We supply drives to builders of industrial robots and other automatic machines, who fit them to their own axes. We need an industrial servo motor with a toothed pulley, complete with a holding brake and shaft position feedback, that turns one axis through a belt. It works for years beside a moving arm in dusty air with some splashing, without cooling air or water. It must move smoothly at low speed, report its angle within one turn as soon as it is switched on, warn of overheating, and hold the axis when power fails. Customers must be able to unplug it from the pulley side without opening it. Some will replace the pulley with a coupling hub.

The maker is an electric-motor works. Its foundry has no pressure-casting machines, and assembly is by hand with a press and an oven.

| Need | Target or limit |
|---|---|
| Volume | 3,000 a year |
| Continuous rating | 10 N m at 3,000 rpm, 40 °C still air |
| Peak torque | 30 N m |
| Supply | 400 V from an inverter with a 560 V link |
| Holding, power off | at least 10 N m; release on 24 V, at most 1 A |
| Cogging | at most 0.2 N m peak to peak |
| Belt pull, steady running | 600 N |
| Bearing life at rating | 20,000 h |
| Protection | IP54 |
| Room behind / ahead of mounting face | 265 / 60 mm |
| Room from shaft axis | 140 mm up; 85 mm down and sideways |
| Mass | at most 16 kg |
| Mounting | 130 mm spigot and 165 mm bolt circle of IEC FF165, for four M10 bolts |
| Shaft end | IEC, 24 k6 × 50 mm |
| Belt | HTD 8M, 20 mm wide, 24-tooth pulley, centred 38.5 mm ahead of the face |
| Cable plugs | bayonet: shell 18 with 14 contacts, shell 12 with 6 |

---

**What the belt does to the shaft**

Ten newton metres at 3,000 rpm is 3.1 kW. The 24-tooth pulley has a pitch radius of 24 × 8 / 2π = 30.6 mm, so rated torque needs 327 N of belt force, inside the 600 N pull. Peak torque needs 30 / 0.0306 = 980 N. I therefore check the shaft at 980 N as well, although the brief gives only the steady pull; the slack side's pull adds to it and has to be asked of the buyer.

**Enough torque in 265 mm**

An induction motor is the simple choice. Without a fan I would allow it about half the gap shear stress of a magnet rotor, so its core would be about 60 mm longer. This motor reaches 239 mm behind the face, and 299 mm would break the limit. I choose surface magnets.

The gap has a mean diameter of 71 mm and a length of 60 mm. At 21 kPa it gives 21,000 × 2π × 0.0355² × 0.060 = 10 N m. The rotor is 70.6 mm across its glass bandage in a 72 mm bore, which leaves 0.7 mm a side.

Six poles and 18 slots let nine identical coils nest, each spanning three slots. Magnets in line would cog strongly, once per 20° slot pitch. Skewing the stator would cure that but twist every slot and its lining. Instead each pole has three short magnets, staggered by 6.67°. I estimate 0.1 N m of cogging, to be tested.

**A body between four mounting bolts**

A socket for the M10 bolts needs about 12 mm of radius. A round frame that clears it is 141 mm across. Round a 126 mm stator that leaves a 7.5 mm wall, too thin for M8 threads. A 141 mm square with notched corners clears the bolts and leaves metal beside each notch for the M8 screws. The front screws' heads sink into the flange, and the 17 mm counterbores nick the spigot by about 0.6 mm at four places.

A cast frame would need 2° of draft, or 4 mm of extra metal at one end of a 116.5 mm bore. I extrude it in 6063-T6, saw it and bore it from both ends. The front shield, rear housing and terminal box have pockets and bosses, so they are gravity die castings in A356, with 1.2 mm of stock on machined faces.

**Holding a steel stator in hot aluminium**

The frame is shrunk on at 180 °C with 0.14 to 0.29 mm of interference. Aluminium outgrows steel by 0.00144 mm/K at this diameter, so the loosest pair lets go about 97 K above room temperature, near 117 °C. I estimate a frame at 107 °C at rated duty, which is too close. Each stator sheet therefore has a tongue in a keyway extruded in the frame. Peak torque puts 470 N on it, and 0.7 mm of flat flank along 60 mm carries that at 11 MPa.

The rotor core has the same safeguard: tongues in a shaft keyway carry the peak at about 45 MPa if the press fit slackens. Each kind of sheet is needed 360,000 times a year, which justifies stamping dies.

**Bearings, brake and feedback in one line**

The front bearing is a 6206, the rear a 6204, with centres 157 mm apart. The belt pulls 59 mm ahead of the front one, which carries 600 × 216.5 / 157.2 = 826 N. With a catalogue rating of 19.5 kN, that is over 70,000 h of fatigue life. Grease is the real limit: I estimate inner rings at 103 to 124 °C, so both bearings have C3 clearance and grease and lips for 150 °C.

The rear bearing is fixed, by a nut on its inner ring and a retainer on its outer. The front one floats against a wave spring. Heat growth then stays away from the brake and the feedback.

In the C45 shaft, 980 N at 33.5 mm gives about 30 MPa in bending at the inner end of the pulley keyway, and 28 MPa at the shoulder, whose corner is drawn sharp and still needs a radius of about 0.4 mm. With torsion, and tripled for the notches, that is about 110 MPa, against some 200 MPa of endurance. The pulley key carries 2,500 N at peak, about 35 MPa.

A permanent-magnet brake is compact, but its magnets weaken in this heat. A spring-applied brake does not depend on them. Six springs of 95 N press on two friction faces: 570 × 0.35 × (0.031 + 0.029) = 12 N m. Behind the rear bearing it would push the feedback 36 mm further out on a thin shaft end. It goes between winding and bearing instead, and the sealed bearing blocks the direct way for lining dust into the rear room.

An optical encoder would put electronics beside that hot bearing. A one-speed resolver has only windings and iron, gives the angle within a turn at switch-on, and needs just the six signal contacts. Its rotor is keyed in line with the magnets. Its stator turns under a clamp ring for setting.

**Fourteen contacts for everything else**

I estimate 8 A rated and 25 A peak. The contacts carry 13 A, so each phase takes two. Two for the brake, two for the thermistors and two for earth make twelve, and the two idle ones separate the phases. The earth pins stand 1.5 mm further out, so they connect first. Three 150 °C thermistors, one on each phase, warn of overheating.

Connectors on the housing itself would leave no place to join the leads. A terminal box on top holds them facing forward. Inside, four latching plugs of different sizes sit in a steel bracket, so none can be swapped. Power leads rise through a notch that is open at the housing's front, so the housing slides on past them. Resolver leads have their own window.

**Keeping dust out and earth connected**

Foam gaskets 1.5 mm thick lie under the lid, box and rear cover. They are squeezed to 1.0 mm, where metal lands meet. The screws then clamp metal, and bare seats carry the earth. The frame joints get sealant. An FKM lip seal runs on a 30 mm track, which is induction-hardened to 55 HRC against the dust. The shaft's shoulder stands level with the mounting face: 2 mm further out, it would leave hubs only 48 mm of the 50 mm shaft end. The shield's nose round the seal stops 1 mm short of this shoulder, so a coupling hub pushed home does not rub.

Lid and cover are laser-cut sheet and the gaskets are cut on steel-rule dies, light tooling that suits 3,000 a year.

**Assembly and service by hand**

The wound, varnished stator goes into the hot frame, then the front shield is screwed on. The brake is screwed into the rear housing and released with 24 V while the splined hub is turned into its disc in plain sight. Bearing, nut and retainer follow. Rotor and housing enter the stator together, held between centres against the magnets' pull. Resolver, cover, box and pulley come last.

The resolver is reached by removing the rear cover. A new brake means drawing out rotor and housing, which I accept for the short shaft end.

**Check against the brief**

| Target | Verdict |
|---|---|
| 3,000 a year | tooling chosen for it; not costed |
| 10 N m at 3,000 rpm, 40 °C | not shown: 21 kPa is assumed, without margin; torque to be worked out from flux and current, heating to be tested |
| 30 N m peak | key and tongues hold: at most 45 MPa, against 160 MPa or more of yield; magnets and winding to be tested |
| 400 V supply | connector rated 500 V, which doesn't cover 560 V pulses until its maker confirms it; insulation to be tested |
| Holding 10 N m | rated 12 N m, but needs friction above 0.29; the hot lining's value is still to be found |
| Release at 1 A | 0.8 A rated; hot, worn release to be tested |
| Cogging 0.2 N m | to be tested |
| 600 N belt pull | met: shaft at 110 of 200 MPa even at 980 N |
| 20,000 h bearings | fatigue met; grease life at 124 °C to be worked out, then tested |
| IP54 | to be tested |
| 265 / 60 mm | met: 239 over screw heads / 52.5 |
| 140 / 85 mm | met: 124.5 / 74 |
| 16 kg | met by estimate, about 13 kg; to be weighed |
| Shaft end 24 k6 × 50 mm | length met: 50 mm from shoulder to end; k6 missed: the lower limit of 0 must become +0.002 mm |
| Flange, belt, plugs | met: 130 and 165 mm, 11 mm holes; 24 teeth centred at 38.5 mm; 14 and 6 contacts, facing forward |

Weak spots: the frame gets too hot to touch. Hot-surface labels on the lid and on both sides of the frame warn of it. The hazard stays open: instructions to guard it from touch without shutting off its air, and to let it cool before unplugging, must still be written, and the buyer asked whether customers can follow them. The brake spline has 0.2 mm of play, about 0.6° at the shaft; the buyer must say whether a held axis may move that far. Only set screws hold the pulley along the shaft, because the belt line keeps it 14.5 mm off the shoulder. If they slip in tests, a spacer behind it and a washer under a low-headed screw in the shaft's M8 thread must hold it, within the 60 mm ahead of the face.

design.py (build123d, millimetres) builds the pieces and their assembly, and ends with product, the parts list, where each made piece names the folder of its shop programs. Its other words: bodies: what moves as one, the first standing still; joins: how the copies of a body hold; joints: a tree, each at 0 in the pose drawn; flexible: thin and springy; stops: copies that meet at the end of a range; springs: their two ends; cables: drawn only; order: each copy with the way it comes from, and how far; show: about six seconds of the product at work; stands: false if it is held, hung or bolted down; mounted: what a wall, door or bench holds; set: formed after fitting; part_of: the larger machine; yearly: how many are made in a year; spec: the ratings, loads, sizes and flows of such a product; drives: what moves each axis; tolerances: datums, sizes and fits that matter, by piece. Part 1 of 3:

FILE: design.py
"""Brushless servo motor of a robot axis: 6 poles, 10 N m at 3000 rpm, holding brake, resolver and HTD pulley."""

import functools
import math

from build123d import *

# The shaft lies along x, and x = 0 is the mounting face. Pieces on the shaft's axis are built along their own z, with y up.

# Mounting flange: spigot and bolt circle of IEC 60072 FF165, holes for M10
FLANGE, FLANGE_T = 148, 12.5
CORNER_D, CORNER_BAND, CORNER_STEP = 190, 7, 0.8
SPIGOT_D, SPIGOT_H = 130, 3.5
BOLT_CIRCLE, BOLT_HOLE = 165, 11
AXIS_Z = FLANGE / 2

# Gravity die castings
DRAFT, CORE_DRAFT, SHUT_OFF_DRAFT = 1.5, 2, 3  # the last where the die's halves shut on each other
STOCK = 1.2  # on faces that are machined
CAST_R = 1.5
LEAD_IN = 0.5

# Fits
SLIP = 0.03  # pilots
CLOSE = 0.02  # what centres the resolver
HUB_PLAY = 0.06  # keyed hub and spacer
BEARING_GRIP = 0.01  # between k5 and m5
PRESS = 0.05  # rotor core on its shaft
SHRINK = 0.22  # stator in its frame, put in at 180 C; the aluminium gives up 0.13 of it at 110 C
GASKET_T, GASKET_GAP, GASKET_PLAY = 1.5, 1, 0.2  # soft closed-cell EPDM, squeezed by a third until the metal seats

# Metric threads: pitch, tap drill, clearance hole, socket head's diameter, key
PITCH = {3: 0.5, 4: 0.7, 5: 0.8, 8: 1.25}
CORE = {3: 2.5, 4: 3.3, 5: 4.2, 8: 6.8}
CLEAR = {3: 3.4, 4: 4.5, 5: 5.5, 8: 9}
HEAD_D = {4: 7, 5: 8.5, 8: 13}
HEX_KEY = {4: 3, 5: 4, 8: 6}
TAP_RUN_OUT = 4  # pitches of drilled hole below a blind thread

# Front shield
SHIELD_L = 16.5
DISH_D, DISH_FLOOR_D, DISH_DEPTH = 107, 94, 6.5
NOSE_D, NOSE_FOOT_D, NOSE_H = 49, 53, -1  # faced 1 below the shaft's shoulder, so that a hub that is pushed home runs clear
SEAL_D, SEAL_W, SEAL_SEAT = 40, 7, -8.5
SHIELD_WEB, SHIELD_THROAT = 5, 35
SPRING_SEAT, BOSS_D, BOSS_END = -10, 71, -29.5
RIBS, RIB_T, RIB_H = 8, 3, 9
PILOT_H, ROOM_D = 4, 116
TIE_Y, TIE_Z, TIE_COUNTERBORE, TIE_SINK = 62.5, 37.5, 17, 10  # each counterbore nicks the spigot
TIE_SCREW_L, TIE_THREAD = 20, 17
TIES = [(i * TIE_Y, j * TIE_Z) for i in (1, -1) for j in (1, -1)]

# Frame
FRAME, FRAME_L = 141, 116.5
NOTCH, NOTCH_R, EDGE_R = 44.5, 13, 1.5
FRAME_BORE, STATOR_D, STATOR_SEAT = 124, 126, 28.5
VOID_D, VOIDS = 10, [(i * 35.5, j * 61.5) for i in (1, -1) for j in (1, -1)]  # keep the extrusion's walls even
STATOR_KEYWAY, STATOR_KEYWAY_FLOOR, STATOR_KEYWAY_R, STATOR_KEY_ANGLE = 6, 65.5, 1.5, -20  # extruded where the wall is thick
FRAME_X = -SHIELD_L

# Stator
SHEET_T, SHEETS = 0.5, 120
STACK = SHEET_T * SHEETS
STATOR_BORE, SLOTS, TOOTH_W = 72, 18, 6.6
SLOT_MOUTH, SLOT_TOP, SLOT_BOTTOM = 2.6, 37.5, 53.5
LINER_T, WEDGE_T, WEDGE_R, CUFF = 0.25, 0.5, 0.5, 3
LINER_EDGE, WEDGE_LAP = SLOT_TOP + 0.3, 4  # the wedge's legs stand this far up inside the liner
COIL_SPAN, COIL_NECK, COIL_BEND, COIL_END, COIL_W = 3, 7, 8.5, 21, 7
SEPARATOR_T, SEPARATOR_L, SEPARATOR_PAST = 0.25, 40, 9  # the last beyond the end of its coil
COIL_OUTER, COIL_INNER = 55, 42.2
SLOT_ANGLE = 360 / SLOTS
FIRST_SLOT = 10
STATOR_TONGUE_W, STATOR_TONGUE_TIP, STATOR_TONGUE_R = 5.5, 65, 1  # in the frame's keyway; it takes the torque when heat slackens the shrink fit
STACK_FRONT = FRAME_X - STATOR_SEAT
STACK_X, STACK_REAR = STACK_FRONT - STACK / 2, STACK_FRONT - STACK
PTC_L, PTC_W, PTC_T = 9, 3.5, 2.5

# Rotor
POLES, MAGNET_ROWS, MAGNET_T, MAGNET_ARC = 6, 3, 4, 56
STAGGER = SLOT_ANGLE / MAGNET_ROWS  # from row to row; with this arc it leaves 0.1 N m of cogging from peak to peak
CORE_D, CORE_BORE, CORE_HOLE, CORE_HOLE_CIRCLE = 62, 32, 7, 45
MAGNET_D, MAGNET_L = CORE_D + 2 * MAGNET_T, STACK / MAGNET_ROWS
END_PLATE_T, BANDAGE_T = 5, 0.3
CORE_KEYWAY, CORE_KEYWAY_FLOOR, TONGUE_W = 6, 14.2, 5.7  # each sheet has a tongue in the shaft's keyway

# Bearings as bore, outside, width, inner ring's outside
FRONT_BEARING, REAR_BEARING = (30, 62, 16, 40.3), (20, 47, 14, 28.6)
BALL_D = 9.5
WAVE_D, WAVE_BORE, WAVE_T, WAVE_H = 61.6, 52.3, 0.7, 2.8
FRONT_BEARING_X = SPRING_SEAT - WAVE_H - FRONT_BEARING[2]

# Rear housing and cover
HOUSING_X = FRAME_X - FRAME_L
HOUSING_L, HOUSING_PLATE, SIDE_DRAFT = 98, 6, 2
FLUTE_Y, FLUTE_Z, FLUTE_R = 54, 30, 8
COVER_T = 3
LOBE, LOBE_W, SIDE_LOBE_W, LOBE_R = 65, 54, 48, 4
BRAKE_SEAT, WALL_T, REAR_ROOM_D, REAR_LOBE = -36, 6, 112, 62.5
BRAKE_REGISTER, HUB_END, HUB_D, RING_SHOULDER = 2, -54, 57, 41
RETAINER_CIRCLE, RETAINER_BOSS, RETAINER_THREAD = 65, 10, 8
COVER_SCREWS = [(i * 35, j * 57) for i in (1, -1) for j in (1, -1)]
COVER_LAND = (31, 52.5)  # beyond this corner each post seats the cover
SCREW_L, SCREW_THREAD = 12, 11  # the M5 screws of lid, box and cover
COVER_X = HOUSING_X - HOUSING_L - COVER_T
BRAKE_X = HOUSING_X + BRAKE_SEAT - BRAKE_REGISTER
REAR_BEARING_X = BRAKE_X - REAR_BEARING[2]  # its outer ring bears on the brake's body

# Holding brake
BRAKE_D, BRAKE_BODY, BRAKE_BORE = 96, 22, 32
BRAKE_COIL_BORE, BRAKE_COIL_D, BRAKE_COIL_H = 48, 70, 16
BRAKE_GAP, ARMATURE_T, DISC_T, DISC_D, COUNTER_T = 0.2, 5, 5, 74, 4
DISC_BOSS_D, DISC_BOSS_H, DISC_LEAD_IN, BRAKE_EYE = 50, 3.5, 2, 51  # the counter plate's eye keeps the loose disc within reach of the lead-ins
BRAKE_CIRCLE, BRAKE_SLEEVE, BRAKE_SPRINGS, BRAKE_SPRING_D, BRAKE_POCKET = 84, 8, 6, 7, 14
SPLINE_M, SPLINE_TEETH, SPLINE_PLAY, BRAKE_HUB_L = 1.5, 26, 0.1, 16
SPACER_D = 28
ARMATURE_X = BRAKE_X + BRAKE_BODY + BRAKE_GAP
BRAKE_HUB_X = ARMATURE_X + ARMATURE_T + 1
SPACER_L = BRAKE_HUB_X - REAR_BEARING_X - REAR_BEARING[2]

# Lock nut KM4 with tab washer MB4
NUT_D, NUT_T, NUT_FACE, NUT_PITCH, NUT_SLOT = 32, 6, 26, 1, 2
TAB_WASHER_T, TAB_D, TAB_W, TAB_ROOT = 1, 36, 4, 18.5

# Resolver and its seat
RESOLVER_FLANGE, RESOLVER_FLANGE_T, RESOLVER_D, RESOLVER_L = 55, 6, 52, 26
RESOLVER_AIR, RESOLVER_BORE, RESOLVER_HUB, RESOLVER_ROTOR_L, RESOLVER_SET = 37.5, 12.5, 22, 29, 1
RESOLVER_LEADS, LEADS_ANGLE, LEADS_GAP = 12, 115, 16  # where the leads leave, and the clamp ring's opening for them
RETAINER_D, RETAINER_SINK, CLAMP_GAP, CLAMP_T, SMALL_SCREW_L = 76, 7.5, 0.5, 3, 10
RESOLVER_X = REAR_BEARING_X - TAB_WASHER_T - NUT_T - 1
RETAINER_PILOT = REAR_BEARING_X - HOUSING_X - HUB_END + CLAMP_GAP
RETAINER_L = REAR_BEARING_X - RESOLVER_X + RESOLVER_FLANGE_T - CLAMP_GAP
END_WASHER_D, END_WASHER_T = 15, 2

# Shaft end: IEC 60072, ending 50 from the mounting face, key to DIN 6885. Its k6 and the pulley's H7 are both drawn at 24
SHAFT_D, SHAFT_END, SHAFT_SHOULDER = 24, 50, 0
KEY, KEY_X, KEY_ANGLE = (8, 7, 40, 4), 25, 78  # width, height, length, depth in the shaft
CENTRE_THREAD, CENTRE_MOUTH = 19, {8: 11, 5: 7}
COLLAR_D, BRAKE_SEAT_D, BRAKE_KEY, RESOLVER_KEY = 38, 22, (6, 6, 14, 3.5), (3, 3, 10, 1.8)
KEY_CLEAR = 0.3
BRAKE_KEY_X = BRAKE_HUB_X + BRAKE_HUB_L / 2 - 0.5
RESOLVER_KEY_X = RESOLVER_X - RESOLVER_SET - RESOLVER_KEY[2] / 2 - 2
SHAFT_TAIL = RESOLVER_X - RESOLVER_SET - RESOLVER_ROTOR_L + 0.5

# Pulley: HTD 8M, 24 teeth, for a belt 20 wide
TEETH, PULLEY_D, GROOVE_DEPTH, GROOVE_R, TIP_R = 24, 59.75, 3.5, 2.7, 0.8
PULLEY_X, PULLEY_L, PULLEY_HUB_D, PULLEY_HUB_L, PULLEY_FACE = 14.5, 38, 45, 10, 24
RIM_D, RIM_FLAT, RIM_BORE, RIM_T, RIM_FLARE = 66, 59, 50, 1.2, 12
BEAD = 0.8  # staked over each rim
RIM_SEAT = (PULLEY_L - PULLEY_HUB_L - PULLEY_FACE) / 2
TEETH_FROM, TEETH_TO = PULLEY_HUB_L + RIM_SEAT, PULLEY_L - RIM_SEAT
SET_SCREW_L = 6
SET_SCREWS = [(PULLEY_HUB_L / 2, 0), (25, 0), (25, 90)]  # along the pulley, degrees from the key

# Terminal box
BOX_X, BOX_Z = -173.5, FRAME / 2
BOX_H, BOX_W, BOX_FRONT, BOX_BACK, BOX_R = 46, 84, 56, 52.5, 3
BOX_WALL, BOX_FRONT_WALL, BOX_FLOOR = 3.5, 6, 5
BOX_FOOT, LID_LAND = 9, 44.5  # the box stands on four feet, and the lid on the rim's long sides
LID_PITCH_X, LID_PITCH_Y, LID_T, LID_EDGE, LID_R = 104, 97, 3, 5.6, 5
EAR_R, EAR_H, BOX_RIM_T = 4.8, 10, 5
PRY_PITCH, PRY_L, PRY_W, PRY_DEPTH = 40, 8, 2, 2
BOX_SCREWS = [(i, j * 33) for i in (27, -27) for j in (1, -1)]
POWER_WINDOW, SIGNAL_WINDOW = (19, 8, 26), (-36, -14, 18)  # x, y, diameter; each passes its plugs
FLOOR_BOSS_D, FLOOR_SPOT = 10, 14
EARTH, EARTH_TURN, EARTH_BOSS_H, EARTH_WASHER_T = (28, -17), 90, 14, 0.5
LID_SCREWS = [(i * LID_PITCH_X / 2, j * LID_PITCH_Y / 2) for i in (1, -1) for j in (1, -1)]

# Bayonet receptacles, shell sizes 18 and 12
POWER = dict(y=19, flange=33.3, holes=26.9, shell=28.5, barrel=27, ring=18.6, places=14, pins=14, first=90)
SIGNAL = dict(y=-22, flange=26.2, holes=20.8, shell=19, barrel=17.5, ring=9.2, places=7, pins=6, first=180)
SOCKET_Z, SOCKET_FLANGE_T, SOCKET_L, SOCKET_BACK, SOCKET_WALL = 26, 2.3, 15.5, 9, 1.4
SOCKET_FLOOR, PIN_D, PIN_TIP, CRIMP_D, CRIMP_L, STUD_D = 5, 1.6, 13, 2.6, 4, 2
SOCKET_SCREW_L, SOCKET_CLEAR = 8, 0.5
CAVITY_D, CAVITY_RECESS, PIN_COLLAR = 2.8, 4, 2  # from pin to pin over the insert: 9 behind, 6 in front
# The power connector's ring, counted from 0: an earth pin on each side of the low-voltage pins, and an idle pin between phases
EARTH_PINS, BRAKE_PINS, PTC_PINS, PHASE_PINS = (1, 6), (2, 5), (3, 4), ((7, 8), (10, 11), (13, 0))
EARTH_LEAD = 1.5  # the earth pins make first and break last

# Latching plugs in the box, in two rows; no two are alike. way: the side of the bracket that the plug is on
INNER = {"Phase": dict(y=22, pitch=4.2, columns=3, way=1), "Brake": dict(y=4.5, pitch=4.2, columns=1, way=1),
         "Thermistor": dict(y=-8, pitch=3, columns=1, way=1), "Resolver": dict(y=-24, pitch=3, columns=3, way=-1)}
INNER_Z, INNER_WALL, INNER_PLAY, INNER_FLANGE, INNER_CAVITY = 24, 1, 0.1, 1.5, 4
INNER_SHROUD, INNER_BACK, INNER_NOSE, INNER_GRIP = 11, 11, 9, 9
ARM_T, ARM_W, ARM_GAP, BARB, LATCH_REACH = 0.8, 3, 0.8, 0.6, 4
BRACKET_X, BRACKET_Z, BRACKET_T, BRACKET_W, BRACKET_H, BRACKET_FOOT = -10, 11, 1.5, 70, 23, 14
BRACKET_SCREWS = [(BRACKET_X - 8, j * 16) for j in (1, -1)]
FLOOR_BOSSES = [(*EARTH, EARTH_BOSS_H), *[(*p, BRACKET_Z) for p in BRACKET_SCREWS]]

# Labels as x, length, width
RATING_LABEL, PART_LABEL, LABEL_T = (-42.5, 32, 50), (-77.5, 24, 38), 0.2
HEAT_LABEL = (-75, 40, 40)  # hot surface, ISO 7010 W017; x is for the two on the frame's sides
TAG_W, TAG_ARC, TAG_Z = 5, 100, 5  # round the top of the signal connector

BASE = (Align.CENTER, Align.CENTER, Align.MIN)


def tan(degrees):
    return math.tan(math.radians(degrees))


def polar(radius, degrees):
    return radius * math.cos(math.radians(degrees)), radius * math.sin(math.radians(degrees))


def outline(points, plane=Plane.XY):
    """A closed outline through (u, v) or (u, v, corner radius)."""
    with BuildSketch() as shape:
        with BuildLine():
            Polyline(*[p[:2] for p in points], close=True)
        make_face()
        for u, v, radius in (p for p in points if len(p) == 3):
            fillet(shape.vertices().sort_by_distance((u, v, 0))[0], radius)
    return plane * shape.sketch


def half_section(points):
    """The (radius, z) outline of a round piece."""
    return outline(points, Plane.XZ)


def ring_section(bore, outside, z0, z1, edge=0.0):
    """The half section of a ring with chamfered edges."""
    a, b = bore / 2, outside / 2
    if not edge:
        return half_section([(a, z0), (b, z0), (b, z1), (a, z1)])
    return half_section([(a + edge, z0), (b - edge, z0), (b, z0 + edge), (b, z1 - edge), (b - edge, z1), (a + edge, z1), (a, z1 - edge), (a, z0 + edge)])


def drilled_depth(size, depth):
    return depth + TAP_RUN_OUT * PITCH[size]


@functools.cache
def tapped(size, depth):
    """What a blind tapped hole takes away, down from z = 0."""
    core, floor, chisel = CORE[size] / 2, -drilled_depth(size, depth), 0.1
    point = floor - (core - chisel) * tan(20)
    with BuildPart() as hole:
        revolve(half_section([(0, 0), (size / 2, 0), (size / 2, -depth), (core, -depth), (core, floor), (chisel, point), (0, point)]), Axis.Z)
    return hole.part


def frame_outline(grow=0.0, pad=0.0):
    """The square with a notch in each corner, which clears the mounting bolts; pad raises its top."""
    half = FRAME / 2 + grow
    with BuildSketch() as shape:
        with Locations((0, pad / 2)):
            Rectangle(2 * half, 2 * half + pad)
        with GridLocations(2 * (NOTCH + grow) + FRAME, 2 * (NOTCH + grow) + FRAME, 2, 2):
            RectangleRounded(FRAME, FRAME, NOTCH_R - grow, mode=Mode.SUBTRACT)
        fillet([v for v in shape.vertices() if max(abs(v.X), abs(v.Y)) > half - 0.01], EDGE_R)
    return shape.sketch


# ---------------------------------------------------------------- Front shield and frame


def cast_pilot(diameter, face, end):
    """The half section of a pilot as cast, from a face with its stock to its end."""
    r, root = diameter / 2 + STOCK, face - math.copysign(1, end - face)
    return half_section([(0, root), (r + 3, root), (r + 3, face), (r + abs(end - face) * tan(2 * CORE_DRAFT), face, CAST_R), (r, end), (0, end)])


@functools.cache
def front_shield_casting():
    """Parted at the mounting face; the dish is in the front half of the die."""
    back, rim = -SHIELD_L - STOCK, -SHIELD_L - PILOT_H - STOCK
    floor, nose = SPIGOT_H - DISH_DEPTH, NOSE_H + STOCK
    web, lean = floor - SHIELD_WEB, (floor - SHIELD_WEB - BOSS_END) * tan(CORE_DRAFT)
    corner, bore, seal, throat = CORNER_D / 2, FRONT_BEARING[1] / 2 - STOCK, SEAL_D / 2 - STOCK, SHIELD_THROAT / 2 - STOCK
    with BuildPart() as casting:
        with BuildSketch(Plane.XY.offset(STOCK)):
            Rectangle(FLANGE, FLANGE)
        extrude(amount=-FLANGE_T - STOCK, taper=DRAFT)
        step = corner - CORNER_BAND * tan(DRAFT)
        revolve(half_section([(0, STOCK), (corner, STOCK), (step, -CORNER_BAND), (step - CORNER_STEP, -CORNER_BAND - CORNER_STEP),
                              (step - 1.3 * CORNER_STEP, -FLANGE_T), (0, -FLANGE_T)]), Axis.Z, mode=Mode.INTERSECT)
        loft([Pos(Z=-FLANGE_T) * frame_outline(0.6), Pos(Z=back) * frame_outline()], ruled=True)
        # Spigot in front, pilot behind
        revolve(cast_pilot(SPIGOT_D, STOCK, SPIGOT_H), Axis.Z)
        revolve(cast_pilot(FRAME_BORE, back, rim), Axis.Z)
        # Dish round the seal's nose
        revolve(half_section([(0, SPIGOT_H), (DISH_D / 2, SPIGOT_H), (DISH_FLOOR_D / 2, floor, CAST_R), (NOSE_FOOT_D / 2, floor, CAST_R),
                              (NOSE_D / 2, nose, 1), (0, nose)]), Axis.Z, mode=Mode.SUBTRACT)
        # Room for the coil ends, bearing boss and ribs
        revolve(half_section([(0, rim), (ROOM_D / 2, rim), (ROOM_D / 2 - lean, web, 2), (0, web)]), Axis.Z, mode=Mode.SUBTRACT)
        revolve(half_section([(0, web + 1), (BOSS_D / 2 + 4, web + 1), (BOSS_D / 2 + 4, web), (BOSS_D / 2 + lean, web, 2),
                              (BOSS_D / 2, BOSS_END), (0, BOSS_END)]), Axis.Z)
        with BuildSketch(Plane.XY.offset(web + 1)):
            with PolarLocations((BOSS_D + ROOM_D) / 4, RIBS, 180 / RIBS):
                Rectangle((ROOM_D - BOSS_D) / 2 + 3, RIB_T + 1)
        extrude(amount=-RIB_H - 1, taper=3)
        revolve(half_section([(0, nose), (seal, nose), (seal - lean / 2, SEAL_SEAT + STOCK), (throat, SEAL_SEAT + STOCK),
                              (throat - lean / 3, SPRING_SEAT - STOCK), (bore - lean, SPRING_SEAT - STOCK, CAST_R), (bore, BOSS_END), (0, BOSS_END)]),
                Axis.Z, mode=Mode.SUBTRACT)
    return casting.part


def pilot_profile(diameter, face, way):
    """A turned joint face with its pilot, which stands toward +z or -z."""
    r, end = (diameter - SLIP) / 2, face + way * PILOT_H
    return [(CORNER_D / 2, face), (r, face), (r, end - way * LEAD_IN), (r - LEAD_IN, end), (ROOM_D / 2 - 3, end)]


SHIELD_FACE = [(CORNER_D / 2 + 1, 0), (SPIGOT_D / 2, 0), (SPIGOT_D / 2, SPIGOT_H - LEAD_IN), (SPIGOT_D / 2 - LEAD_IN, SPIGOT_H)]
SEAL_BORE = [(NOSE_FOOT_D / 2, NOSE_H), (SEAL_D / 2 + LEAD_IN, NOSE_H), (SEAL_D / 2, NOSE_H - 1.5), (SEAL_D / 2, SEAL_SEAT), (SHIELD_THROAT / 2, SEAL_SEAT)]
FRONT_BORE = [(FRONT_BEARING[1] / 2 + LEAD_IN, BOSS_END), (FRONT_BEARING[1] / 2, BOSS_END + LEAD_IN), (FRONT_BEARING[1] / 2, SPRING_SEAT),
              (SHIELD_THROAT / 2, SPRING_SEAT), (SHIELD_THROAT / 2, SEAL_SEAT + 1)]
BOLTS = [polar(BOLT_CIRCLE / 2, 45 + 90 * i) for i in range(4)]


def make_front_shield():
    with BuildPart() as shield:
        add(front_shield_casting())
        revolve(half_section([*SHIELD_FACE, (CORNER_D / 2 + 1, SPIGOT_H)]), Axis.Z, mode=Mode.SUBTRACT)
        revolve(half_section([*pilot_profile(FRAME_BORE, -SHIELD_L, -1), (ROOM_D / 2 - 3, BOSS_END), (CORNER_D / 2, BOSS_END)]), Axis.Z, mode=Mode.SUBTRACT)
        revolve(half_section([(0, SPIGOT_H), (NOSE_FOOT_D / 2, SPIGOT_H), *SEAL_BORE, (0, SEAL_SEAT)]), Axis.Z, mode=Mode.SUBTRACT)
        revolve(half_section([(0, BOSS_END), *FRONT_BORE, (0, SEAL_SEAT + 1)]), Axis.Z, mode=Mode.SUBTRACT)
        with Locations(*BOLTS):
            Hole(BOLT_HOLE / 2, SHIELD_L)
        with Locations(*TIES):
            CounterBoreHole(CLEAR[8] / 2, TIE_COUNTERBORE / 2, TIE_SINK, SHIELD_L + 1)
    return shield.part


FRAME_BORES = [(STATOR_D / 2 + LEAD_IN, -FRAME_L), (STATOR_D / 2, -FRAME_L + 1.5), (STATOR_D / 2, -STATOR_SEAT), (FRAME_BORE / 2, -STATOR_SEAT),
               (FRAME_BORE / 2, -LEAD_IN), (FRAME_BORE / 2 + LEAD_IN, 0)]


def frame_section():
    """As extruded, with its screw ports, the stator's keyway and stock in the bore."""
    bore = FRAME_BORE / 2 - 1
    with BuildSketch() as shape:
        add(frame_outline())
        Circle(bore, mode=Mode.SUBTRACT)
        RectangleRounded(STATOR_KEYWAY_FLOOR, STATOR_KEYWAY, STATOR_KEYWAY_R, STATOR_KEY_ANGLE, align=(Align.MIN, Align.CENTER), mode=Mode.SUBTRACT)
        fillet(shape.vertices().filter_by(lambda v: abs(math.hypot(v.X, v.Y) - bore) < 0.01 and v.Y < -1), LEAD_IN)
        with Locations(*TIES):
            Circle(CORE[8] / 2, mode=Mode.SUBTRACT)
        with Locations(*VOIDS):
            Circle(VOID_D / 2, mode=Mode.SUBTRACT)
    return shape.sketch


def make_frame():
    with BuildPart() as frame:
        extrude(frame_section(), amount=-FRAME_L)
        revolve(half_section([(0, -FRAME_L), *FRAME_BORES, (0, 0)]), Axis.Z, mode=Mode.SUBTRACT)
        with Locations((0, 0, 0), Location((0, 0, -FRAME_L), (180, 0, 0))):
            with Locations(*TIES):
                Hole(8 / 2, TIE_THREAD)
    return frame.part


def label(size):
    with BuildPart() as film:
        with BuildSketch():
            RectangleRounded(size[1], size[2], 2)
        extrude(amount=LABEL_T)
    return film.part


def make_rating_label():
    return label(RATING_LABEL)


def make_part_label():
    return label(PART_LABEL)


def make_heat_label():
    return label(HEAT_LABEL)


def make_connector_label():
    with BuildPart() as film:
        revolve(Rot(Z=-TAG_ARC / 2) * ring_section(SIGNAL["shell"], SIGNAL["shell"] + 2 * LABEL_T, 0, TAG_W), Axis.Z, TAG_ARC)
    return film.part


# ---------------------------------------------------------------- Stator


def slot_half_width(radius, inset=0.0):
    """The teeth have parallel flanks, so a slot widens outward."""
    return radius * tan(SLOT_ANGLE / 2) - (TOOTH_W / 2 + inset) / math.cos(math.radians(SLOT_ANGLE / 2))


def mirrored(points):
    return [*points, *[(p[0], -p[1], *p[2:]) for p in reversed(points)]]


def pear(start, half_width, centre, radius, flare=0.0):
    """A section along x with a square start, straight flanks and a round end."""
    u, v = polar(radius, 90 + flare)
    with BuildSketch() as shape:
        with BuildLine():
            Polyline((centre + u, v), (start, half_width), (start, -half_width), (centre + u, -v))
            ThreePointArc((centre + u, -v), (centre + radius, 0), (centre + u, v))
        make_face()
    return shape.sketch


SLOT_CENTRE = (SLOT_BOTTOM + TOOTH_W / 2) / (1 + math.sin(math.radians(SLOT_ANGLE / 2)))


def slot_lining(inset, start, narrow=0.0):
    """The slot from a radius outward, less a lining; narrow draws its start in."""
    return pear(start, slot_half_width(start, inset + narrow), SLOT_CENTRE, SLOT_BOTTOM - SLOT_CENTRE - inset, SLOT_ANGLE / 2)


def slot_outline():
    body = slot_lining(0, SLOT_TOP)
    with BuildSketch() as shape:
        add(body)
        with Locations((SLOT_TOP - 1, 0)):
            Rectangle(5, SLOT_MOUTH)
        fillet(shape.vertices().filter_by_position(Axis.X, SLOT_TOP - 0.01, SLOT_TOP + 0.01), 0.3)
    return shape.sketch


def make_stator_lamination():
    slot, rim = slot_outline(), (STATOR_D + SHRINK) / 2
    with BuildPart() as lamination:
        with BuildSketch() as sheet:
            Circle(rim)
            RectangleRounded(STATOR_TONGUE_TIP, STATOR_TONGUE_W, STATOR_TONGUE_R, STATOR_KEY_ANGLE - FIRST_SLOT, align=(Align.MIN, Align.CENTER))
            fillet(sheet.vertices().filter_by(lambda v: abs(math.hypot(v.X, v.Y) - rim) < 0.01 and v.Y < -1), SHEET_T / 2)
            Circle(STATOR_BORE / 2, mode=Mode.SUBTRACT)
            with PolarLocations(0, SLOTS):
                add(slot, mode=Mode.SUBTRACT)
        extrude(amount=SHEET_T)
    return lamination.part


def make_slot_liner():
    with BuildPart() as liner:
        extrude(slot_lining(0, LINER_EDGE), amount=STACK / 2 + CUFF, both=True)
        extrude(slot_lining(LINER_T, SLOT_TOP), amount=STACK, both=True, mode=Mode.SUBTRACT)
    return liner.part


def wedge_face(depth):
    """The wedge's outside, or its inside one thickness deep."""
    foot, top = SLOT_TOP + depth, LINER_EDGE + WEDGE_LAP
    return outline(mirrored([(foot, slot_half_width(foot, LINER_T + depth), WEDGE_R + WEDGE_T - depth), (top, slot_half_width(top, LINER_T + depth))]))


def make_slot_wedge():
    """A channel that caps the coil and laps the liner on both sides."""
    with BuildPart() as wedge:
        extrude(wedge_face(0), amount=STACK / 2 + CUFF, both=True)
        extrude(wedge_face(WEDGE_T), amount=STACK, both=True, mode=Mode.SUBTRACT)
    return wedge.part


COIL_ANGLE = COIL_SPAN * SLOT_ANGLE
COIL_MIDDLE = (COIL_OUTER + COIL_INNER) / 2


def coil_end_path():
    return Edge.make_three_point_arc(polar(COIL_OUTER, -1), polar(COIL_MIDDLE, COIL_ANGLE / 2), polar(COIL_INNER, COIL_ANGLE + 1))


def make_stator_coil():  # its 48 turns are drawn as one bundle
    """Its ends run inward from the first slot to the second, so that nine like coils nest."""
    side, leg = slot_lining(LINER_T, SLOT_TOP + WEDGE_T, WEDGE_T + WEDGE_R), STACK / 2 + CUFF + 0.5
    with BuildPart() as coil:
        for angle, radius in ((0, COIL_OUTER), (COIL_ANGLE, COIL_INNER)):
            extrude(Rot(Z=angle) * side, amount=leg, dir=(0, 0, 1))
            neck = Rot(Z=angle) * Pos(Z=STACK / 2 + COIL_NECK) * pear(radius - COIL_W / 2 + 0.8, 1.6, radius + COIL_W / 2 - 2.4, 1.6)
            loft([Rot(Z=angle) * Pos(Z=leg) * side, neck], ruled=True)
            extrude(neck, amount=COIL_BEND - COIL_NECK, dir=(0, 0, 1))
        with BuildSketch(Plane.XY.offset(STACK / 2 + COIL_BEND)):
            SlotArc(coil_end_path(), COIL_W)
        extrude(amount=COIL_END - COIL_BEND)
        fillet(coil.edges().group_by(Axis.Z)[-1], 2)
        mirror(about=Plane.XY)
    return coil.part


SEPARATOR_R, SEPARATOR_H = coil_end_path().radius + COIL_W / 2, COIL_END - COIL_NECK
SEPARATOR_ARC = math.degrees(SEPARATOR_L / SEPARATOR_R)


def make_phase_separator():
    """It lies on the outside of a coil's end, under the next coil, which is of another phase."""
    with BuildPart() as film:
        revolve(Rot(Z=-SEPARATOR_ARC / 2) * ring_section(2 * SEPARATOR_R, 2 * (SEPARATOR_R + SEPARATOR_T), 0, SEPARATOR_H), Axis.Z, SEPARATOR_ARC)
    return film.part


def on_coil_end():
    """The separator's place in the frame of its coil."""
    path = coil_end_path()
    end = path @ 1 - path.arc_center
    return Pos(path.arc_center) * Rot(Z=math.degrees(math.atan2(end.Y, end.X) + SEPARATOR_PAST / SEPARATOR_R) - SEPARATOR_ARC / 2)


def make_thermistor():
    with BuildPart() as bead:
        with BuildSketch():
            SlotOverall(PTC_L, PTC_W, rotation=90)
        extrude(amount=-PTC_T)
        fillet(bead.edges().group_by(Axis.Z)[0], 1)
    return bead.part


# ---------------------------------------------------------------- Shaft and rotor


def shaft_steps():
    """Diameter and rear end of each step, from the pulley back."""
    return [(SHAFT_D, SHAFT_SHOULDER),
            (FRONT_BEARING[0] + BEARING_GRIP, FRONT_BEARING_X),
            (COLLAR_D, STACK_FRONT + END_PLATE_T),
            (CORE_BORE + PRESS, STACK_REAR - END_PLATE_T - 1),
            (CORE_BORE - 4, BRAKE_HUB_X + BRAKE_HUB_L),
            (BRAKE_SEAT_D - HUB_PLAY, REAR_BEARING_X + REAR_BEARING[2] + 1),
            (REAR_BEARING[0] + BEARING_GRIP, REAR_BEARING_X + 1),
            (REAR_BEARING[0] - 1.6, REAR_BEARING_X - TAB_WASHER_T),  # thread relief
            (REAR_BEARING[0], RESOLVER_X - RESOLVER_SET),  # M20 x 1
            (RESOLVER_BORE - CLOSE, SHAFT_TAIL)]


def shaft_profile(steps):
    """The steps as (radius, z), with a lead-in on each outer edge."""
    points, front = [], SHAFT_END
    sizes = [0, *[d for d, _ in steps], 0]
    for before, (d, rear), after in zip(sizes, steps, sizes[2:]):
        edge = lambda other: (d - other) / 2 if d - other < 3 else 0.8
        points += [(d / 2 - edge(before), front), (d / 2, front - edge(before))] if d > before else [(d / 2, front)]
        points += [(d / 2, rear + edge(after)), (d / 2 - edge(after), rear)] if d > after else [(d / 2, rear)]
        front = rear
    return [p for p, q in zip(points, [None, *points]) if q is None or math.dist(p, q) > 1e-6]


TAB_SLOT = (TAB_W + 0.2, REAR_BEARING_X + TAB_W / 2 + 0.3, TAB_ROOT - REAR_BEARING[0] / 2 - 0.3)  # width, front end, floor
TAB_SLOT_L = 16
KEYWAYS = [(KEY, KEY_X, SHAFT_D), (BRAKE_KEY, BRAKE_KEY_X, BRAKE_SEAT_D), (RESOLVER_KEY, RESOLVER_KEY_X, RESOLVER_BORE)]  # all in one line
CORE_KEYWAY_L = STACK + END_PLATE_T + CORE_KEYWAY + 2  # runs out behind the core's seat
CORE_KEYWAY_X = STACK_FRONT + (CORE_KEYWAY - CORE_KEYWAY_L) / 2


def make_shaft():  # the seal's track is induction-hardened to 55 HRC
    with BuildPart() as shaft:
        revolve(half_section([(0, SHAFT_END), *shaft_profile(shaft_steps()), (0, SHAFT_TAIL)]), Axis.Z)
        for (width, height, length, depth), z, d in KEYWAYS:
            with BuildSketch(Plane.YZ.offset(d / 2 - depth)):
                with Locations((0, z)):
                    SlotOverall(length, width, rotation=90)
            extrude(amount=height, mode=Mode.SUBTRACT)
        with BuildSketch(Plane.YZ.offset(CORE_KEYWAY_FLOOR)):
            with Locations((0, CORE_KEYWAY_X)):
                SlotOverall(CORE_KEYWAY_L, CORE_KEYWAY, rotation=90)
        extrude(amount=CORE_KEYWAY, mode=Mode.SUBTRACT)
        with BuildSketch(Plane.YZ.offset(TAB_SLOT[2])):  # for the tab washer
            with Locations((0, TAB_SLOT[1] - TAB_SLOT_L / 2)):
                SlotOverall(TAB_SLOT_L, TAB_SLOT[0], rotation=90)
        extrude(amount=TAB_W, mode=Mode.SUBTRACT)
        with Locations((0, 0, SHAFT_END)):  # DIN 332 centre hole
            add(tapped(8, CENTRE_THREAD), mode=Mode.SUBTRACT)
            CounterSinkHole(CORE[8] / 2, CENTRE_MOUTH[8] / 2, 5, 60)
        with Locations(Plane.XY.offset(SHAFT_TAIL).rotated((180, 0, 0))):
            add(tapped(5, SCREW_L), mode=Mode.SUBTRACT)
            CounterSinkHole(CORE[5] / 2, CENTRE_MOUTH[5] / 2, 4, 60)
    return shaft.part


CORE_HOLES = [polar(CORE_HOLE_CIRCLE / 2, i * 360 / POLES) for i in range(POLES)]


def make_rotor_lamination():
    with BuildPart() as lamination:
        with BuildSketch() as sheet:
            Circle(CORE_D / 2)
            Circle(CORE_BORE / 2, mode=Mode.SUBTRACT)
            with Locations((CORE_KEYWAY_FLOOR + KEY_CLEAR, 0)):
                Rectangle(TONGUE_W, TONGUE_W, align=(Align.MIN, Align.CENTER))
            fillet(sheet.vertices().filter_by(lambda v: abs(abs(v.Y) - TONGUE_W / 2) < 0.01), SHEET_T / 2)
            with Locations(*CORE_HOLES):
                Circle(CORE_HOLE / 2, mode=Mode.SUBTRACT)
        extrude(amount=SHEET_T)
    return lamination.part


def make_rotor_end_plate():  # drilled to balance the rotor
    with BuildPart() as plate:
        revolve(ring_section(CORE_BORE, MAGNET_D, 0, END_PLATE_T, LEAD_IN), Axis.Z)
    return plate.part


def make_magnet():  # magnetised parallel, north and south outward in turn
    with BuildPart() as magnet:
        revolve(Rot(Z=-MAGNET_ARC / 2) * ring_section(CORE_D, MAGNET_D, 0.05, MAGNET_L - 0.05), Axis.Z, MAGNET_ARC)
    return magnet.part


def make_bandage():
    reach = STACK / 2 + END_PLATE_T - 1
    with BuildPart() as bandage:
        revolve(ring_section(MAGNET_D, MAGNET_D + 2 * BANDAGE_T, -reach, reach), Axis.Z)
    return bandage.part


def parallel_key(size):
    with BuildPart() as key:
        with BuildSketch():
            SlotOverall(size[2], size[0])
        extrude(amount=size[1])
        chamfer(key.faces().sort_by(Axis.Z)[0].edges() + key.faces().sort_by(Axis.Z)[-1].edges(), 0.3)
    return key.part


def make_pulley_key():
    return parallel_key(KEY)


def make_brake_key():
    return parallel_key(BRAKE_KEY)


def make_resolver_key():  # clocks the resolver to the magnets
    return parallel_key(RESOLVER_KEY)


def keyway_reach(key, bore):
    """From the axis to the floor of a hub's keyway."""
    return bore / 2 + key[1] - key[3] + KEY_CLEAR


def inner_ring(size):
    with BuildPart() as ring:
        revolve(ring_section(size[0], size[3], 0, size[2]), Axis.Z)
    return ring.part


def outer_ring(size):  # one solid with its balls and both seals
    with BuildPart() as ring:
        revolve(ring_section(size[3] + 0.6, size[1], 0, size[2]), Axis.Z)
        chamfer(ring.edges().filter_by(GeomType.CIRCLE).sort_by(SortBy.RADIUS)[-2:], 0.3)
    return ring.part


BALL_CIRCLE = (FRONT_BEARING[0] + FRONT_BEARING[1]) / 2


def make_front_bearing_inner():
    with BuildPart() as ring:
        add(inner_ring(FRONT_BEARING))
        with Locations((0, 0, FRONT_BEARING[2] / 2)):
            Torus(BALL_CIRCLE / 2, BALL_D / 2 + 0.02, mode=Mode.SUBTRACT)
    return ring.part


def make_front_bearing_outer():
    with BuildPart() as ring:
        add(outer_ring(FRONT_BEARING))
        with Locations((0, 0, FRONT_BEARING[2] / 2)):
            Torus(BALL_CIRCLE / 2, BALL_D / 2)  # the row of balls in its cage
    return ring.part


def make_rear_bearing_inner():
    return inner_ring(REAR_BEARING)


def make_rear_bearing_outer():
    return outer_ring(REAR_BEARING)


def make_wave_spring():  # at its working height; 4.5 high when free
    wave = (WAVE_H - WAVE_T) / 2
    edges = [Edge.make_spline([(*polar(d / 2, a), wave + wave * math.cos(math.radians(3 * a))) for a in range(0, 360, 10)], periodic=True) for d in (WAVE_BORE, WAVE_D)]
    with BuildPart() as spring:
        extrude(Face.make_surface_from_curves(*edges), amount=WAVE_T, dir=(0, 0, 1))
    return spring.part


def make_shaft_seal():
    """DIN 3760 type A. The air side is z = 0."""
    r, h, w = FRONT_BEARING[0] / 2, (SEAL_D - FRONT_BEARING[0]) / 2, SEAL_W
    case = [(0.93, 0), (1, 0.1), (1, 0.9), (0.93, 1), (0.76, 1), (0.72, 0.95), (0.72, 0.28)]
    lip = [(0.3, 0.28), (0.25, 0.42), (0.3, 0.56), (0.3, 0.76), (0.36, 0.8), (0.36, 0.88), (0.3, 0.95), (0.23, 0.95), (0, 0.72), (0.205, 0.28), (0.22, 0)]
    with BuildPart() as seal:
        revolve(half_section([*[(r + a * h, b * w) for a, b in case], *[(r + a * w, b * w) for a, b in lip]]), Axis.Z)
        with Locations((0, 0, 0.66 * w)):
            Torus(r + 0.34 * w, 0.07 * w)  # garter spring
    return seal.part


def make_lock_nut():  # DIN 981 KM4
    with BuildPart() as nut:
        revolve(half_section([(REAR_BEARING[0] / 2, 0), (NUT_FACE / 2, 0), (NUT_D / 2, -1.6), (NUT_D / 2, -NUT_T), (REAR_BEARING[0] / 2, -NUT_T)]), Axis.Z)
        with PolarLocations(NUT_D / 2, 4):
            Box(2 * NUT_SLOT, TAB_W, 3 * NUT_T, mode=Mode.SUBTRACT)
    return nut.part


def make_tab_washer():  # DIN 5406 MB4
    with BuildPart() as washer:
        with BuildSketch():
            Circle(NUT_FACE / 2)
            with PolarLocations((NUT_FACE + TAB_D) / 4 - 0.5, 11):
                Rectangle((TAB_D - NUT_FACE) / 2 + 0.8, TAB_W)
            Circle(REAR_BEARING[0] / 2 + 0.05, mode=Mode.SUBTRACT)
            with Locations((TAB_ROOT - REAR_BEARING[0] / 2, 0)):
                Rectangle(3, TAB_W - 0.2, align=(Align.MIN, Align.CENTER))
        extrude(amount=-TAB_WASHER_T)
        # The outer tabs are dished, clear of the bearing's seal
        revolve(half_section([(NUT_FACE / 2 + 0.5, 0), (TAB_D / 2 + 1, 0), (TAB_D / 2 + 1, -0.5), (NUT_FACE / 2 + 1, -0.4)]), Axis.Z, mode=Mode.SUBTRACT)
        # One tab is bent into a slot of the nut
        with Locations((NUT_D / 2 - NUT_SLOT + 0.1 + TAB_WASHER_T, 0, -TAB_WASHER_T / 2)):
            Box(TAB_D, TAB_W + 0.2, 2 * TAB_WASHER_T, align=(Align.MIN, Align.CENTER, Align.CENTER), mode=Mode.SUBTRACT)
            Box(TAB_WASHER_T, TAB_W - 0.2, TAB_W, align=(Align.MAX, Align.CENTER, Align.MAX))
    return washer.part


# ---------------------------------------------------------------- Rear housing


def fluted_outline(depth, top=FRAME / 2):
    """The housing's outline at a depth behind its plate: each corner has a second flute, for a screw."""
    side, inward = FRAME / 2 - depth * tan(SIDE_DRAFT), depth * tan(DRAFT)
    with BuildSketch() as shape:
        with Locations((0, (top - side) / 2)):
            Rectangle(2 * side, top + side)
        for y, z, radius in ((NOTCH, NOTCH, NOTCH_R), (FLUTE_Y, FLUTE_Z, FLUTE_R)):
            with GridLocations(2 * (y - inward) + FRAME, 2 * (z - inward) + FRAME, 2, 2):
                RectangleRounded(FRAME, FRAME, radius + inward, mode=Mode.SUBTRACT)
        ridges = [v for v in shape.vertices() if abs(abs(v.X) - FLUTE_Y + inward) < 0.01 and abs(v.Y) > FLUTE_Z + FLUTE_R + 1]
        fillet(ridges + [v for v in shape.vertices() if abs(v.X) > side - 0.01 or not -side + 0.01 < v.Y < top - 0.01], EDGE_R)
    return shape.sketch


def room_outline(diameter, lobe, inward=0.0):
    """A round room with four lobes, which leave even walls and a post in each corner."""
    with BuildSketch() as shape:
        Circle(diameter / 2 - inward)
        Rectangle(LOBE_W - 2 * inward, 2 * (lobe - inward))
        Rectangle(2 * (lobe - inward), SIDE_LOBE_W - 2 * inward)
        fillet(shape.vertices(), LOBE_R)
    return shape.sketch


RETAINER_SCREWS = [polar(RETAINER_CIRCLE / 2, 30 + 120 * i) for i in range(3)]
CLAMP_SCREWS = [polar(RETAINER_CIRCLE / 2, LEADS_ANGLE + 60 + 120 * i) for i in range(3)]
BRAKE_SCREWS = [polar(BRAKE_CIRCLE / 2, 90 + 120 * i) for i in range(3)]


@functools.cache
def brake_room():
    mouth, seat, bore = PILOT_H + STOCK, BRAKE_SEAT - BRAKE_REGISTER + STOCK, REAR_BEARING[1] / 2 - STOCK
    with BuildPart() as room:
        loft([Pos(Z=mouth) * room_outline(ROOM_D, LOBE), Pos(Z=BRAKE_SEAT) * room_outline(ROOM_D, LOBE, (mouth - BRAKE_SEAT) * tan(CORE_DRAFT))], ruled=True)
        fillet(room.edges().group_by(Axis.Z)[0], CAST_R)
        revolve(half_section([(0, BRAKE_SEAT), (BRAKE_D / 2 - STOCK, BRAKE_SEAT), (BRAKE_D / 2 - 2 * STOCK, seat), (bore, seat),
                              (bore - (seat - HUB_END) * tan(CORE_DRAFT), HUB_END - STOCK), (0, HUB_END - STOCK)]), Axis.Z)
    return room.part


@functools.cache
def rear_housing_casting():
    """Parted at the joint face; the brake's room is in the front half of the die."""
    end, wall = -HOUSING_L - STOCK, BRAKE_SEAT - BRAKE_REGISTER - WALL_T
    taper = -end - HOUSING_PLATE
    pad = STOCK + taper * tan(DRAFT)  # the top is milled level for the box
    with BuildPart() as casting:
        loft([Pos(Z=-HOUSING_PLATE) * fluted_outline(0, FRAME / 2 + pad), Pos(Z=end) * fluted_outline(taper, FRAME / 2 + STOCK)], ruled=True)
        loft([Pos(Z=STOCK) * frame_outline(0.25, pad), Pos(Z=-HOUSING_PLATE) * frame_outline(0.05, pad)], ruled=True)
        revolve(cast_pilot(STATOR_D, STOCK, PILOT_H + STOCK), Axis.Z)
        # The resolver's room, and the bearing hub with its screw bosses
        loft([Pos(Z=end) * room_outline(REAR_ROOM_D, REAR_LOBE), Pos(Z=wall) * room_outline(REAR_ROOM_D, REAR_LOBE, (wall - end) * tan(DRAFT))], ruled=True, mode=Mode.SUBTRACT)
        with BuildSketch(Plane.XY.offset(HUB_END - STOCK)) as hub:
            Circle(HUB_D / 2)
            with Locations(*RETAINER_SCREWS):
                Circle(RETAINER_BOSS / 2)
            fillet(hub.vertices().filter_by(lambda v: abs(math.hypot(v.X, v.Y) - HUB_D / 2) < 0.01), 3)
        extrude(amount=wall - HUB_END + STOCK, taper=-CORE_DRAFT)
        fillet(casting.edges().filter_by_position(Axis.Z, wall - 0.01, wall + 0.01), CAST_R)
        add(brake_room(), mode=Mode.SUBTRACT)
    return casting.part


HOUSING_BORES = [(BRAKE_D / 2 + LEAD_IN, BRAKE_SEAT), (BRAKE_D / 2, BRAKE_SEAT - LEAD_IN), (BRAKE_D / 2, BRAKE_SEAT - BRAKE_REGISTER),
                 (REAR_BEARING[1] / 2, BRAKE_SEAT - BRAKE_REGISTER), (REAR_BEARING[1] / 2, HUB_END - 1)]
WINDOW_DEPTH = FRAME / 2 - REAR_LOBE + 3
HUB_FACE = [(RETAINER_D / 2 + 2, HUB_END), (REAR_BEARING[1] / 2 + LEAD_IN, HUB_END), (REAR_BEARING[1] / 2 - LEAD_IN, HUB_END + 2 * LEAD_IN)]


def on_top(x, y):
    """A point of the box's floor as (x, z) of the housing."""
    return y, BOX_X + x - HOUSING_X


def cover_relief(play=0.0):
    """The cross between the four lands, in which the cover's gasket lies."""
    with BuildSketch() as shape:
        Rectangle(2 * (COVER_LAND[0] - play), 2 * FRAME)
        Rectangle(2 * FRAME, 2 * (COVER_LAND[1] - play))
    return shape.sketch


def make_rear_housing():
    with BuildPart() as housing:
        add(rear_housing_casting())
        revolve(half_section([*pilot_profile(STATOR_D, 0, 1), (ROOM_D / 2 - 3, 2 * PILOT_H), (CORNER_D / 2, 2 * PILOT_H)]), Axis.Z, mode=Mode.SUBTRACT)
        revolve(half_section([(0, BRAKE_SEAT), *HOUSING_BORES, (0, HUB_END - 1)]), Axis.Z, mode=Mode.SUBTRACT)
        revolve(half_section([(0, HUB_END - 2), (HUB_FACE[0][0], HUB_END - 2), *HUB_FACE, (0, HUB_FACE[-1][1])]), Axis.Z, mode=Mode.SUBTRACT)
        split(bisect_by=Plane.XY.offset(-HOUSING_L), keep=Keep.TOP)
        split(bisect_by=Plane.ZX.offset(FRAME / 2), keep=Keep.BOTTOM)
        extrude(Pos(Z=-HOUSING_L) * cover_relief(), amount=GASKET_GAP, mode=Mode.SUBTRACT)
        with Locations(*TIES):
            Hole(CLEAR[8] / 2, HOUSING_PLATE + 1)
        with Locations(*[(x, y, BRAKE_SEAT) for x, y in BRAKE_SCREWS]):
            Hole(CLEAR[5] / 2, BRAKE_REGISTER + WALL_T + 1)
        for places, z, size, depth in ((RETAINER_SCREWS, HUB_END, 4, RETAINER_THREAD), (COVER_SCREWS, -HOUSING_L, 5, SCREW_THREAD)):
            with Locations(*[Location((x, y, z), (180, 0, 0)) for x, y in places]):
                add(tapped(size, depth), mode=Mode.SUBTRACT)
        with Locations(*[Location((u, FRAME / 2, v), (-90, 0, 0)) for u, v in (on_top(*p) for p in BOX_SCREWS)]):
            add(tapped(5, SCREW_THREAD), mode=Mode.SUBTRACT)
        top = Plane((0, FRAME / 2, 0), x_dir=(1, 0, 0), z_dir=(0, 1, 0))
        # The power window runs out at the joint face, so that the housing slides on past the stator's leads
        for (x, y, d), run_out in ((POWER_WINDOW, HOUSING_L / 2), (SIGNAL_WINDOW, 0)):
            u, v = on_top(x, y)
            for width, depth, taper in ((d, WINDOW_DEPTH, 0), (d + 2 * LEAD_IN, LEAD_IN, 45)):
                with BuildSketch(top):
                    with Locations((u, -v - run_out / 2)):
                        SlotCenterToCenter(run_out, width, rotation=90) if run_out else Circle(width / 2)
                extrude(amount=-depth, taper=taper, mode=Mode.SUBTRACT)
    return housing.part


def make_rear_cover():
    with BuildPart() as cover:
        extrude(fluted_outline(HOUSING_L - HOUSING_PLATE), amount=COVER_T)
        with Locations(*COVER_SCREWS):
            Hole(CLEAR[5] / 2)
    return cover.part


def make_cover_gasket():
    with BuildPart() as gasket:
        extrude(fluted_outline(HOUSING_L - HOUSING_PLATE), amount=GASKET_T)
        extrude(cover_relief(GASKET_PLAY), amount=GASKET_T, mode=Mode.INTERSECT)
        extrude(room_outline(REAR_ROOM_D, REAR_LOBE), amount=GASKET_T, mode=Mode.SUBTRACT)
    return gasket.part


RETAINER_PILOT_D = REAR_BEARING[1] - CLOSE

RETAINER_OUTSIDE = [(RETAINER_PILOT_D / 2 - 0.3, 0), (RETAINER_PILOT_D / 2, -0.3), (RETAINER_PILOT_D / 2, -RETAINER_PILOT),
                    (RETAINER_D / 2 - LEAD_IN, -RETAINER_PILOT), (RETAINER_D / 2, -RETAINER_PILOT - LEAD_IN), (RETAINER_D / 2, -RETAINER_L + LEAD_IN), (RETAINER_D / 2 - LEAD_IN, -RETAINER_L)]
RETAINER_INSIDE = [(RESOLVER_FLANGE / 2 + LEAD_IN, -RETAINER_L), (RESOLVER_FLANGE / 2, -RETAINER_L + LEAD_IN), (RESOLVER_FLANGE / 2, RESOLVER_X - REAR_BEARING_X),
                   (RING_SHOULDER / 2, RESOLVER_X - REAR_BEARING_X), (RING_SHOULDER / 2, 0)]


def make_bearing_retainer():  # clamps the outer ring and seats the resolver
    with BuildPart() as retainer:
        revolve(half_section(RETAINER_OUTSIDE + RETAINER_INSIDE), Axis.Z)
        with Locations(*[Location((x, y, -RETAINER_L), (180, 0, 0)) for x, y in RETAINER_SCREWS]):
            CounterBoreHole(CLEAR[4] / 2, 4, RETAINER_SINK)
        with Locations(*CLAMP_SCREWS):
            Hole(4 / 2)
    return retainer.part


def make_clamp_ring():  # open where it passes the resolver's leads; its screws take 0.5 N m
    with BuildPart() as ring:
        with BuildSketch() as shape:
            Circle(RETAINER_D / 2)
            Circle(RESOLVER_D / 2 + 0.25, mode=Mode.SUBTRACT)
            Rectangle(RETAINER_D, LEADS_GAP, LEADS_ANGLE, align=(Align.MIN, Align.CENTER), mode=Mode.SUBTRACT)
            fillet(shape.vertices(), CLAMP_T / 2)
            with Locations(*CLAMP_SCREWS):
                Circle(CLEAR[4] / 2, mode=Mode.SUBTRACT)
        extrude(amount=-CLAMP_T)
    return ring.part


def make_resolver_stator():
    with BuildPart() as stator:
        revolve(ring_section(RESOLVER_AIR + 1, RESOLVER_D, -RESOLVER_L, -1, LEAD_IN), Axis.Z)
        revolve(ring_section(RESOLVER_AIR + 1, RESOLVER_FLANGE - CLOSE, -RESOLVER_FLANGE_T, 0, 0.3), Axis.Z)
    return stator.part


def make_resolver_rotor():
    with BuildPart() as rotor:
        revolve(ring_section(RESOLVER_BORE, RESOLVER_HUB, -RESOLVER_ROTOR_L, 0, 0.3), Axis.Z)
        revolve(ring_section(RESOLVER_HUB - 2, RESOLVER_AIR, -RESOLVER_L + 2, -1, LEAD_IN), Axis.Z)
        Box(keyway_reach(RESOLVER_KEY, RESOLVER_BORE), RESOLVER_KEY[0], RESOLVER_ROTOR_L, align=(Align.MIN, Align.CENTER, Align.MAX), mode=Mode.SUBTRACT)
    return rotor.part


def make_end_washer():  # DIN 7349 M5; its screw takes 2 N m
    with BuildPart() as washer:
        revolve(ring_section(5.3, END_WASHER_D, 0, END_WASHER_T), Axis.Z)
    return washer.part


# ---------------------------------------------------------------- Holding brake

SLEEVES = [polar(BRAKE_CIRCLE / 2, 30 + 120 * i) for i in range(3)]
SPRING_PLACES = [polar(BRAKE_CIRCLE / 2, i * 360 / BRAKE_SPRINGS) for i in range(BRAKE_SPRINGS)]


def make_brake_body():
    with BuildPart() as body:
        revolve(ring_section(BRAKE_BORE, BRAKE_D - SLIP, 0, BRAKE_BODY, 0.3), Axis.Z)
        revolve(ring_section(BRAKE_COIL_BORE, BRAKE_COIL_D, BRAKE_BODY - BRAKE_COIL_H, BRAKE_BODY), Axis.Z, mode=Mode.SUBTRACT)
        Cylinder(RING_SHOULDER / 2, 1, align=BASE, mode=Mode.SUBTRACT)
        with Locations(*[(x, y, BRAKE_BODY) for x, y in SPRING_PLACES]):
            Hole(BRAKE_SPRING_D / 2 + 0.25, BRAKE_POCKET)
        with Locations(*[Location(p, (180, 0, 0)) for p in BRAKE_SCREWS]):
            add(tapped(5, SCREW_THREAD), mode=Mode.SUBTRACT)
    return body.part


def make_brake_coil():
    with BuildPart() as coil:
        revolve(ring_section(BRAKE_COIL_BORE, BRAKE_COIL_D, BRAKE_BODY - BRAKE_COIL_H, BRAKE_BODY - 1), Axis.Z)
    return coil.part


def make_brake_spring():  # a coil spring, 19 long when free and 95 N as fitted, drawn as a tube
    with BuildPart() as spring:
        revolve(ring_section(BRAKE_SPRING_D - 2.4, BRAKE_SPRING_D, 0, BRAKE_POCKET + BRAKE_GAP), Axis.Z)
    return spring.part


def make_brake_armature():
    """It covers both poles, so that the warm coil pulls 1000 N against the springs' 570."""
    with BuildPart() as armature:
        revolve(ring_section(BRAKE_BORE, BRAKE_D - 1, 0, ARMATURE_T), Axis.Z)
        with Locations(*SLEEVES):
            Hole(BRAKE_SLEEVE / 2 + 0.05)
    return armature.part


def make_brake_counter_plate():
    """With the three sleeves that set the air gap and guide the armature."""
    height = BRAKE_GAP + ARMATURE_T + DISC_T
    with BuildPart() as plate:
        revolve(ring_section(BRAKE_EYE, BRAKE_D - 1, height, height + COUNTER_T, 0.3), Axis.Z)
        with Locations(*SLEEVES):
            Cylinder(BRAKE_SLEEVE / 2, height, align=BASE)
    return plate.part


def spline_outline(play, dedendum, addendum):
    """Involute teeth at 20 degrees, one on +x; play thins them, and their depths are in modules."""
    pitch = SPLINE_M * SPLINE_TEETH / 2
    base, root, tip = pitch * math.cos(math.radians(20)), pitch - dedendum * SPLINE_M, pitch + addendum * SPLINE_M
    involute = lambda r: math.degrees(math.tan(math.acos(base / r)) - math.acos(base / r))
    half = lambda r: 90 / SPLINE_TEETH - math.degrees(play / 2 / pitch) + involute(pitch) - involute(max(r, base))
    with BuildSketch() as shape:
        with BuildLine():
            for turn in (i * 360 / SPLINE_TEETH for i in range(SPLINE_TEETH)):
                for way in (1, -1):
                    if root < base:
                        Line(*[polar(r, turn + way * half(r)) for r in (root, base)])
                    ThreePointArc(*[polar(r, turn + way * half(r)) for r in (max(root, base), pitch, tip)])
                CenterArc((0, 0), tip, turn - half(tip), 2 * half(tip))
                CenterArc((0, 0), root, turn + half(root), 360 / SPLINE_TEETH - 2 * half(root))
        make_face()
    return shape.sketch


def make_brake_disc():
    top, mouth = DISC_T + DISC_BOSS_H, SPLINE_D / 2 + 0.5
    with BuildPart() as disc:
        Cylinder(DISC_D / 2, DISC_T, align=BASE)
        Cylinder(DISC_BOSS_D / 2, top, align=BASE)
        extrude(spline_outline(-SPLINE_PLAY, 0.6, 1.25), amount=top, dir=(0, 0, 1), mode=Mode.SUBTRACT)
        revolve(half_section([(0, top), (mouth, top), (mouth - 2 * SPLINE_M, top - DISC_LEAD_IN), (0, top - DISC_LEAD_IN)]), Axis.Z, mode=Mode.SUBTRACT)
    return disc.part


SPLINE_D = SPLINE_M * (SPLINE_TEETH + 2)


def make_brake_hub():
    with BuildPart() as hub:
        extrude(spline_outline(SPLINE_PLAY, 1.25, 1), amount=BRAKE_HUB_L, dir=(0, 0, 1))
        revolve(ring_section(BRAKE_SEAT_D, SPLINE_D + 0.01, 0, BRAKE_HUB_L, LEAD_IN), Axis.Z, mode=Mode.INTERSECT)
        Box(keyway_reach(BRAKE_KEY, BRAKE_SEAT_D), BRAKE_KEY[0], BRAKE_HUB_L, align=(Align.MIN, Align.CENTER, Align.MIN), mode=Mode.SUBTRACT)
    return hub.part


def make_spacer():
    with BuildPart() as spacer:
        revolve(ring_section(BRAKE_SEAT_D, SPACER_D, 0, SPACER_L, 0.3), Axis.Z)
    return spacer.part


# ---------------------------------------------------------------- Terminal box


def box_outline(height, wall=0.0, front=BOX_FRONT + STOCK):
    """The outside at a height above the underside, or the inside of a wall."""
    lean = height * tan(DRAFT)
    back, side = BOX_BACK + lean - wall, BOX_W / 2 + lean - wall
    return outline(mirrored([(-back, side, BOX_R), (front + lean, side, BOX_R)]))


def box_room(height):
    return box_outline(height, BOX_WALL, BOX_FRONT - BOX_FRONT_WALL - BOX_H * tan(DRAFT))


def box_rim():
    with BuildPart() as rim:
        with BuildSketch(Plane.XY.offset(BOX_H + STOCK)):
            RectangleRounded(LID_PITCH_X + 2 * LID_R, LID_PITCH_Y + 2 * LID_R, LID_R)
        extrude(amount=-BOX_RIM_T - STOCK, taper=SHUT_OFF_DRAFT)
    return rim.part
